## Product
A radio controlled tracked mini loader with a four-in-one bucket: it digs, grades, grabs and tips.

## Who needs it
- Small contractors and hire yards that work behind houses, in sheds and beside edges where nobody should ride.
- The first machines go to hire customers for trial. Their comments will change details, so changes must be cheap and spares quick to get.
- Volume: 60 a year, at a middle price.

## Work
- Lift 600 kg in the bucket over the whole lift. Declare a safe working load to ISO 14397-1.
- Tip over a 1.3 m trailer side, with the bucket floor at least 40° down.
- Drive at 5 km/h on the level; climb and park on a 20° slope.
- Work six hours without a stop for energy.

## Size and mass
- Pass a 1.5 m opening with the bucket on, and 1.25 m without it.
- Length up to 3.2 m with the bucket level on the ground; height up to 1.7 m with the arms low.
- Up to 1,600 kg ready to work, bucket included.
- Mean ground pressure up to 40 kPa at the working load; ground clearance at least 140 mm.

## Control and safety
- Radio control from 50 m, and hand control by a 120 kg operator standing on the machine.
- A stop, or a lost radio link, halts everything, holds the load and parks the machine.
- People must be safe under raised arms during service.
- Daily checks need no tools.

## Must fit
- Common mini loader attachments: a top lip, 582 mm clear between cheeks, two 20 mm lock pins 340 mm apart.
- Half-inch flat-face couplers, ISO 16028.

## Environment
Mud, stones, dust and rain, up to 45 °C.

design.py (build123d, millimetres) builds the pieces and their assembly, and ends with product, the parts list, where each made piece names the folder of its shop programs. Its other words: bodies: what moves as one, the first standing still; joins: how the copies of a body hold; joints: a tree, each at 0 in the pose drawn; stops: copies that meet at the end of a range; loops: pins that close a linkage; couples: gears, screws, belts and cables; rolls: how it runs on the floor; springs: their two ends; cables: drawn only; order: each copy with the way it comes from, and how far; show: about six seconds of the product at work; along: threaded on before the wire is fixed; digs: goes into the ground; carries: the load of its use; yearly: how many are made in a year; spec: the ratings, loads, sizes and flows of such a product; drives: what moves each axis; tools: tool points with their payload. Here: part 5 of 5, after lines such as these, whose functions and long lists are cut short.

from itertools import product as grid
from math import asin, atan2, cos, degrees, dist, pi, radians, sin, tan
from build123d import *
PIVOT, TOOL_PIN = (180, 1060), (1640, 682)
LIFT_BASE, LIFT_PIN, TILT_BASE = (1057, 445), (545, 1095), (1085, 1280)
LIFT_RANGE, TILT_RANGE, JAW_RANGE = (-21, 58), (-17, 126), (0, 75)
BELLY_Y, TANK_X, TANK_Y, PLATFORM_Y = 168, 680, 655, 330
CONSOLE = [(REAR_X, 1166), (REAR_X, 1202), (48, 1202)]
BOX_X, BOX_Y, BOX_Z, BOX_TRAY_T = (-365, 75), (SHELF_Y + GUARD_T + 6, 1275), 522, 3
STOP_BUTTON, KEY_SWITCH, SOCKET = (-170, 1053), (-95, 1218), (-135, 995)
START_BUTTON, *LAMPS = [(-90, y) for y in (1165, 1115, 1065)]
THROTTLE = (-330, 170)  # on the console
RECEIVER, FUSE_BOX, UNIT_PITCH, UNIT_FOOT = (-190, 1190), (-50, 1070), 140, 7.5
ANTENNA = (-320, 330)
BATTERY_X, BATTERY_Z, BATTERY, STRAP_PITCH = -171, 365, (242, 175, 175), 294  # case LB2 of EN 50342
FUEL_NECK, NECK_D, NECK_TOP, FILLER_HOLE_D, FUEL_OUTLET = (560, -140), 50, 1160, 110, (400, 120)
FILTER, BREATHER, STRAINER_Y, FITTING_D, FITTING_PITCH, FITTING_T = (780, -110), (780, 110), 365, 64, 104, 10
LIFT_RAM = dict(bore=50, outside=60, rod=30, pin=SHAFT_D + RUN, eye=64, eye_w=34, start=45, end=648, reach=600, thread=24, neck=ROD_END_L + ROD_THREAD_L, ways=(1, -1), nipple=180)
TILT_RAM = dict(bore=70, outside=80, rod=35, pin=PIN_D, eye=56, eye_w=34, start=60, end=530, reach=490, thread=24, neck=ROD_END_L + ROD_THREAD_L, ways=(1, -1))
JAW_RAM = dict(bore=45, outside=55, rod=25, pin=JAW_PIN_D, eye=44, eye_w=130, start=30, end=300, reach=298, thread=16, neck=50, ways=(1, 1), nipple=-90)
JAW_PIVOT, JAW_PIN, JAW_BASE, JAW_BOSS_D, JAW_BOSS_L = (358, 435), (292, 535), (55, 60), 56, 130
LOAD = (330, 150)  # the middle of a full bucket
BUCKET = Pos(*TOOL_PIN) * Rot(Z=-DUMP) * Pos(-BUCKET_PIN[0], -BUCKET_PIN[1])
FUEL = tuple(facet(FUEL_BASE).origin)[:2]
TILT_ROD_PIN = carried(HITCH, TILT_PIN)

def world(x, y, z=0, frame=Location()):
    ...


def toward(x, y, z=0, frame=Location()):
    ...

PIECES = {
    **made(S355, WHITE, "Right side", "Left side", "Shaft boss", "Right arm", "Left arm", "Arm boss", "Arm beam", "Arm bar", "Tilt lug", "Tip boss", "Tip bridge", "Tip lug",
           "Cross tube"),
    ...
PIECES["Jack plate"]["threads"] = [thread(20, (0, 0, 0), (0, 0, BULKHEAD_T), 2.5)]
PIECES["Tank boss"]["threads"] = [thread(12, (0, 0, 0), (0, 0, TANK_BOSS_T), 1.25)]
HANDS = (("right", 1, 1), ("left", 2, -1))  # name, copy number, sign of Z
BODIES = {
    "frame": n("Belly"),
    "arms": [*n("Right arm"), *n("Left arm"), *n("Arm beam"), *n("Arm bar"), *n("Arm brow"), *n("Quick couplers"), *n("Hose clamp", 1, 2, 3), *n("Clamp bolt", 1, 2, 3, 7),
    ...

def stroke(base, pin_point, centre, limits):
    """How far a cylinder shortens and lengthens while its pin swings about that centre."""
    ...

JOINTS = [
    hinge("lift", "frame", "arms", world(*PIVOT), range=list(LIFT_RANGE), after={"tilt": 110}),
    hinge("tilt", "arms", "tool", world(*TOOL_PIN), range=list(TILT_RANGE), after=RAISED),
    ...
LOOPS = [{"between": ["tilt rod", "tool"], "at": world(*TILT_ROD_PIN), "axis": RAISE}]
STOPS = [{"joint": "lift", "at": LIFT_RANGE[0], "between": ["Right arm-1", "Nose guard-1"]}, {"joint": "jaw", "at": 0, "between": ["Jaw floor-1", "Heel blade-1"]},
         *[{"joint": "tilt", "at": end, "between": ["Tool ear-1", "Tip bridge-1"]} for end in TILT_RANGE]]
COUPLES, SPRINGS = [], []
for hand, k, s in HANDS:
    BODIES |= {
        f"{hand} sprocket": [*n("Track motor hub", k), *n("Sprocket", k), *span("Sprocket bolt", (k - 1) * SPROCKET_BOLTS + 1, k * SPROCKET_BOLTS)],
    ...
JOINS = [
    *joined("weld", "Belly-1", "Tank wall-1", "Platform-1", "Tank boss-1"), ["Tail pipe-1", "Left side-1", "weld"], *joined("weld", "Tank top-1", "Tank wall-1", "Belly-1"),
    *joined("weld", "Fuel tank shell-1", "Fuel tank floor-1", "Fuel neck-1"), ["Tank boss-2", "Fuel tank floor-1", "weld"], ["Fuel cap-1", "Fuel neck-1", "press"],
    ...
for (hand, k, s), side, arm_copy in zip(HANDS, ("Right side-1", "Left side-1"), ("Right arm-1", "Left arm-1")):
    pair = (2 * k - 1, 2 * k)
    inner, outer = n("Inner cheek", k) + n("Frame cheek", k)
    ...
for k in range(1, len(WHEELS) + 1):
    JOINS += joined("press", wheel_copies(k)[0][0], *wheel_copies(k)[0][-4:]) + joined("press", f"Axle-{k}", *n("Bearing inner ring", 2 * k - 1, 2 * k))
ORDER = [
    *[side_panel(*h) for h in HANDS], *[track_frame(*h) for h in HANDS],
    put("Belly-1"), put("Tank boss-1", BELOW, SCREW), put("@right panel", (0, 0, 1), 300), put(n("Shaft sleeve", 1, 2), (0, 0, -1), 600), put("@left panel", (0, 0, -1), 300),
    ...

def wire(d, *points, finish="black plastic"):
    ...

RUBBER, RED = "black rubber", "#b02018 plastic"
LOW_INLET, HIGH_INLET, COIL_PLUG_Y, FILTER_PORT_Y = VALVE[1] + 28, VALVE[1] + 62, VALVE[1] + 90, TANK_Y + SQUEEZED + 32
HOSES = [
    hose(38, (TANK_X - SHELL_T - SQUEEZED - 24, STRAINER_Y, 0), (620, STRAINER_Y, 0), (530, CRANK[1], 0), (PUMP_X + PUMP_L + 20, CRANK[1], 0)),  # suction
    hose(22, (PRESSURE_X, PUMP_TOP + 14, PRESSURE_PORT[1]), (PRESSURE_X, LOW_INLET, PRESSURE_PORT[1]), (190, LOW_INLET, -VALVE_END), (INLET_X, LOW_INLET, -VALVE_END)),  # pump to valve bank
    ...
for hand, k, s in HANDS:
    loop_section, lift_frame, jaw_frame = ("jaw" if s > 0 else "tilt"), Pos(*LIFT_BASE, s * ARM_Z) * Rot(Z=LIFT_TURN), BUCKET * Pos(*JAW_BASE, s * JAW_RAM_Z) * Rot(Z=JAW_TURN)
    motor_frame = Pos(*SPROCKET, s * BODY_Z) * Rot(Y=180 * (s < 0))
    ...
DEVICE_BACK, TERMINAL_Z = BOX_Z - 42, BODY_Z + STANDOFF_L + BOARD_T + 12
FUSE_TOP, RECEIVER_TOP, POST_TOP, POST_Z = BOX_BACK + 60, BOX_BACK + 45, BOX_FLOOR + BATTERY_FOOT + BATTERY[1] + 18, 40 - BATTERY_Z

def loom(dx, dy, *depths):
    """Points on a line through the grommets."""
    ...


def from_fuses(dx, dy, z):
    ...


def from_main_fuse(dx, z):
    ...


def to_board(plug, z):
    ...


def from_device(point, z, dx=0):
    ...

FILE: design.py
WIRES = [
    wire(9, (BATTERY_X + 90, POST_TOP, POST_Z), (BATTERY_X + 90, 1120, POST_Z), (KEY_SWITCH[0] + 5, KEY_SWITCH[1], -400), (KEY_SWITCH[0] + 5, KEY_SWITCH[1], -DEVICE_BACK), finish=RED),
    wire(9, *from_device(KEY_SWITCH, -420, -5), *loom(6, 10, -380, -212), (-62, 1070, -205), (-62, 640, -205), (20, 600, -150), (20, 540, -142), finish=RED),
    wire(9, (BATTERY_X - 90, POST_TOP, POST_Z), (BATTERY_X - 90, 1050, POST_Z), *loom(-4, -10, POST_Z, -212), (-80, 1050, -205), (-80, 560, -205), (-80, 560, -80)),
    wire(6, (43, 415, -105), (43, 415, -140), (43, 385, -175), (43, 415, -210), (43, 415, -243)),
    wire(6, *from_device((KEY_SWITCH[0], KEY_SWITCH[1] + 7), -370), *from_main_fuse(20, -370)[::-1], finish=RED),
    wire(6, *from_main_fuse(-20, -350), *loom(-6, 12, -350, -205), (-265, 1092, -150), (-265, 1092, 130), (-190, 1085, 170), *loom(10, 12, 215, 352), *from_fuses(-20, 20, 352)[::-1], finish=RED),
    wire(10, *from_fuses(-20, -10, 365), *loom(8, -2, 365, 208), (-62, 1064, 208), (-62, 720, 208), (10, 640, 204), (10, 560, 204), (10, 560, 146)),
    wire(12, *to_board("valves", 345)[::-1], *loom(-6, -9, 345, 192), (-85, COIL_PLUG_Y, 192), (-85, COIL_PLUG_Y, 116)),
    wire(5, (-85, COIL_PLUG_Y - 10, 116), (-85, COIL_PLUG_Y - 10, 180), (-40, 1020, 215), (-40, 720, 220), (25, 640, 218), (25, 560, 218), (25, 560, 146)),  # to the throttle actuator
    wire(4, (THROTTLE[0], CONSOLE[1][1] - 42, THROTTLE[1]), (THROTTLE[0], 1046, THROTTLE[1]), (-240, 1046, 212), *loom(8, -14, 212, 326), *to_board("throttle", 326)),
    wire(6, *from_fuses(20, -40, 372), *to_board("relays", 372)),
    wire(5, *from_fuses(10, 35, 385), *loom(-2, 14, 385, 232), (-192, 1104, 210), (-60, 1104, 195), (300, 1108, 100), (540, 926, 100), (540, 926, 0), (584, 926, 0)),
    wire(5, *from_fuses(20, 10, 395), *loom(-10, 10, 395, 224), (-205, 1112, 200), (-60, 1111, 185), (300, 1114, 80), (620, 1088, 80), (640, 1087.5, 0), (703, 1087.5, 0)),
    wire(6, *from_device(STOP_BUTTON, -400), *loom(-14, 3, -370, -190), (-255, 1080, -190), (-265, 1080, -150), (-265, 1080, 150), (-255, 1080, 190), *loom(-15, 1, 200, 420), *from_device(STOP_BUTTON, 440, -4)[::-1]),
    wire(6, *from_device(STOP_BUTTON, 420, 4), *to_board("stops", 420)),
    wire(7, *from_fuses(0, -40, 360), *to_board("supply", 360), finish=RED),
    wire(6, (RECEIVER[0] - 45, RECEIVER[1], RECEIVER_TOP), (RECEIVER[0] - 45, RECEIVER[1], 440), *to_board("radio", 440)),
    wire(4, (ANTENNA[0], BOX_Y[1] - 42, ANTENNA[1]), (ANTENNA[0], 1205, ANTENNA[1]), (-290, 1205, 295), (RECEIVER[0] - 60, 1205, 295)),
    wire(6, *from_device(KEY_SWITCH, 420), *from_fuses(-10, 45, 420)[::-1]),
    wire(5, *from_device(KEY_SWITCH, 452, -6), *to_board("key", 452)),
    *[wire(4, *from_device(point, 410 + 10 * i), *to_board(plug, 410 + 10 * i)) for i, (point, plug) in enumerate(zip([START_BUTTON, *LAMPS, SOCKET], ("start", "lamp 1", "lamp 2", "service")))],
]

PRESSURE, EFFICIENCY = 24, 0.9  # N/mm2: 240 bar


def ram_torques(ram, count, pulls, base, pin_point, centre, limits):
    """N m at the joint, the way that it lifts: rated is the mean over its range, peak is at the longest lever."""
    force = count * EFFICIENCY * PRESSURE * pi * (ram["bore"] ** 2 - pulls * ram["rod"] ** 2) / 4
    shortest, longest = stroke(base, pin_point, centre, limits)
    return {"rated": round(force * (longest - shortest) / radians(limits[1] - limits[0]) / 1000, -2), "peak": round(force * dist(centre, pin_point) / 1000, -2)}


product = {
    "name": "Radio controlled tracked mini loader",
    "yearly": 60,
    "pieces": PIECES,
    "bodies": BODIES,
    "joins": JOINS,
    "joints": JOINTS,
    "stops": STOPS,
    "loops": LOOPS,
    "couples": COUPLES,
    "springs": SPRINGS,
    "cables": HOSES + WIRES,
    "rolls": {"along": toward(1, 0), "wheels": [[f"{hand} rear idler", f"Idler disc-{2 * k - 1}"] for hand, k, _ in HANDS], "driven_by": "right rear idler"},
    # The motors' torques follow from 315 cm3 at 210 and 240 bar. Lift and jaw have two cylinders each, rated together, and name one
    # The pump takes 40 N m at most, and so cannot stall the engine: 56 L/min up to 125 bar, 29 at 240. The tracks have their top speed or their rated torque, not both at once
    # On its shortest lever the lift gives 15,100 N m, where 600 kg ask 14,300. The tilt gives 2,600 dumped and 3,050 rolled back, where they ask 1,750 and 2,900;
    # its port reliefs, 260 bar on the rod side and 180 on the other, let the ground push it to a stop. The ratings are means
    # A cylinder has no brake: the valve bank's closed spool and load check hold it
    "drives": [
        *[{"joint": f"{hand} track", "by": [f"Track motor case-{k}", f"Track motor hub-{k}"], "rated": 900, "peak": 1050, "speed": 496, "brake": True} for hand, k, _ in HANDS],
        {"joint": "lift", "by": ["Lift cylinder barrel-1", "Lift cylinder rod-1"], **ram_torques(LIFT_RAM, 2, False, LIFT_BASE, LIFT_PIN, PIVOT, LIFT_RANGE), "speed": 18, "brake": True},
        {"joint": "tilt", "by": ["Tilt cylinder barrel-1", "Tilt cylinder rod-1"], **ram_torques(TILT_RAM, 1, True, TILT_BASE, TILT_ROD_PIN, TOOL_PIN, TILT_RANGE), "speed": 85, "brake": True},
        {"joint": "jaw", "by": ["Jaw cylinder barrel-1", "Jaw cylinder rod-1"], **ram_torques(JAW_RAM, 2, True, JAW_BASE, JAW_PIN, JAW_PIVOT, JAW_RANGE), "speed": 50, "brake": True},
    ],
    # at full reach the machine tips at about 677 kg, and its data plate gives 235 kg, 35% of that (ISO 14397-1)
    "tools": [{"on": "Jaw floor-1", "at": world(*LOAD, 0, BUCKET), "payload_kg": 600}],
    "digs": ["Cutting edge-1", "Jaw floor-1", "Jaw side-1", "Jaw side-2"],
    "carries": [{"on": ["Platform-1"], "newtons": 1200}],
    "order": ORDER,
    "show": [
        {"move": {"lift": 8, "tilt": 40}, "seconds": 0.8},
        {"move": {"lift": -20.4, "tilt": 110.4}, "seconds": 1.2},
        {"move": {"right track": 270, "left track": 270}, "seconds": 1.2},
        {"move": {"tilt": 125, "lift": -12}, "seconds": 0.6},
        {"move": {"lift": 55, "tilt": 50, "right track": 80, "left track": 80}, "seconds": 1.8},
        {"move": {"jaw": 70}, "seconds": 0.8},
        {"move": {"tilt": -10, "jaw": 0}, "seconds": 0.8},
        {"move": {"lift": 0, "tilt": 0, "right track": 0, "left track": 0}, "seconds": 1.4},
    ],
    "spec": {"grams": 1480000, "size": [2750, None, 1412], "volts": 12, "use": "vehicle, outdoor",
             "flows": [{"of": "diesel", "bar": 0, "in": world(FUEL_NECK[0], NECK_TOP - 30, FUEL_NECK[1]), "out": world(FUEL_OUTLET[0], FUEL[1] + 15, FUEL_OUTLET[1]), "bore": 8},
                       {"of": "hydraulic oil", "bar": 0, "in": world(FILTER[0], TANK_Y - 220, FILTER[1]), "out": world(TANK_X + 170, STRAINER_Y), "bore": 38}]},
}
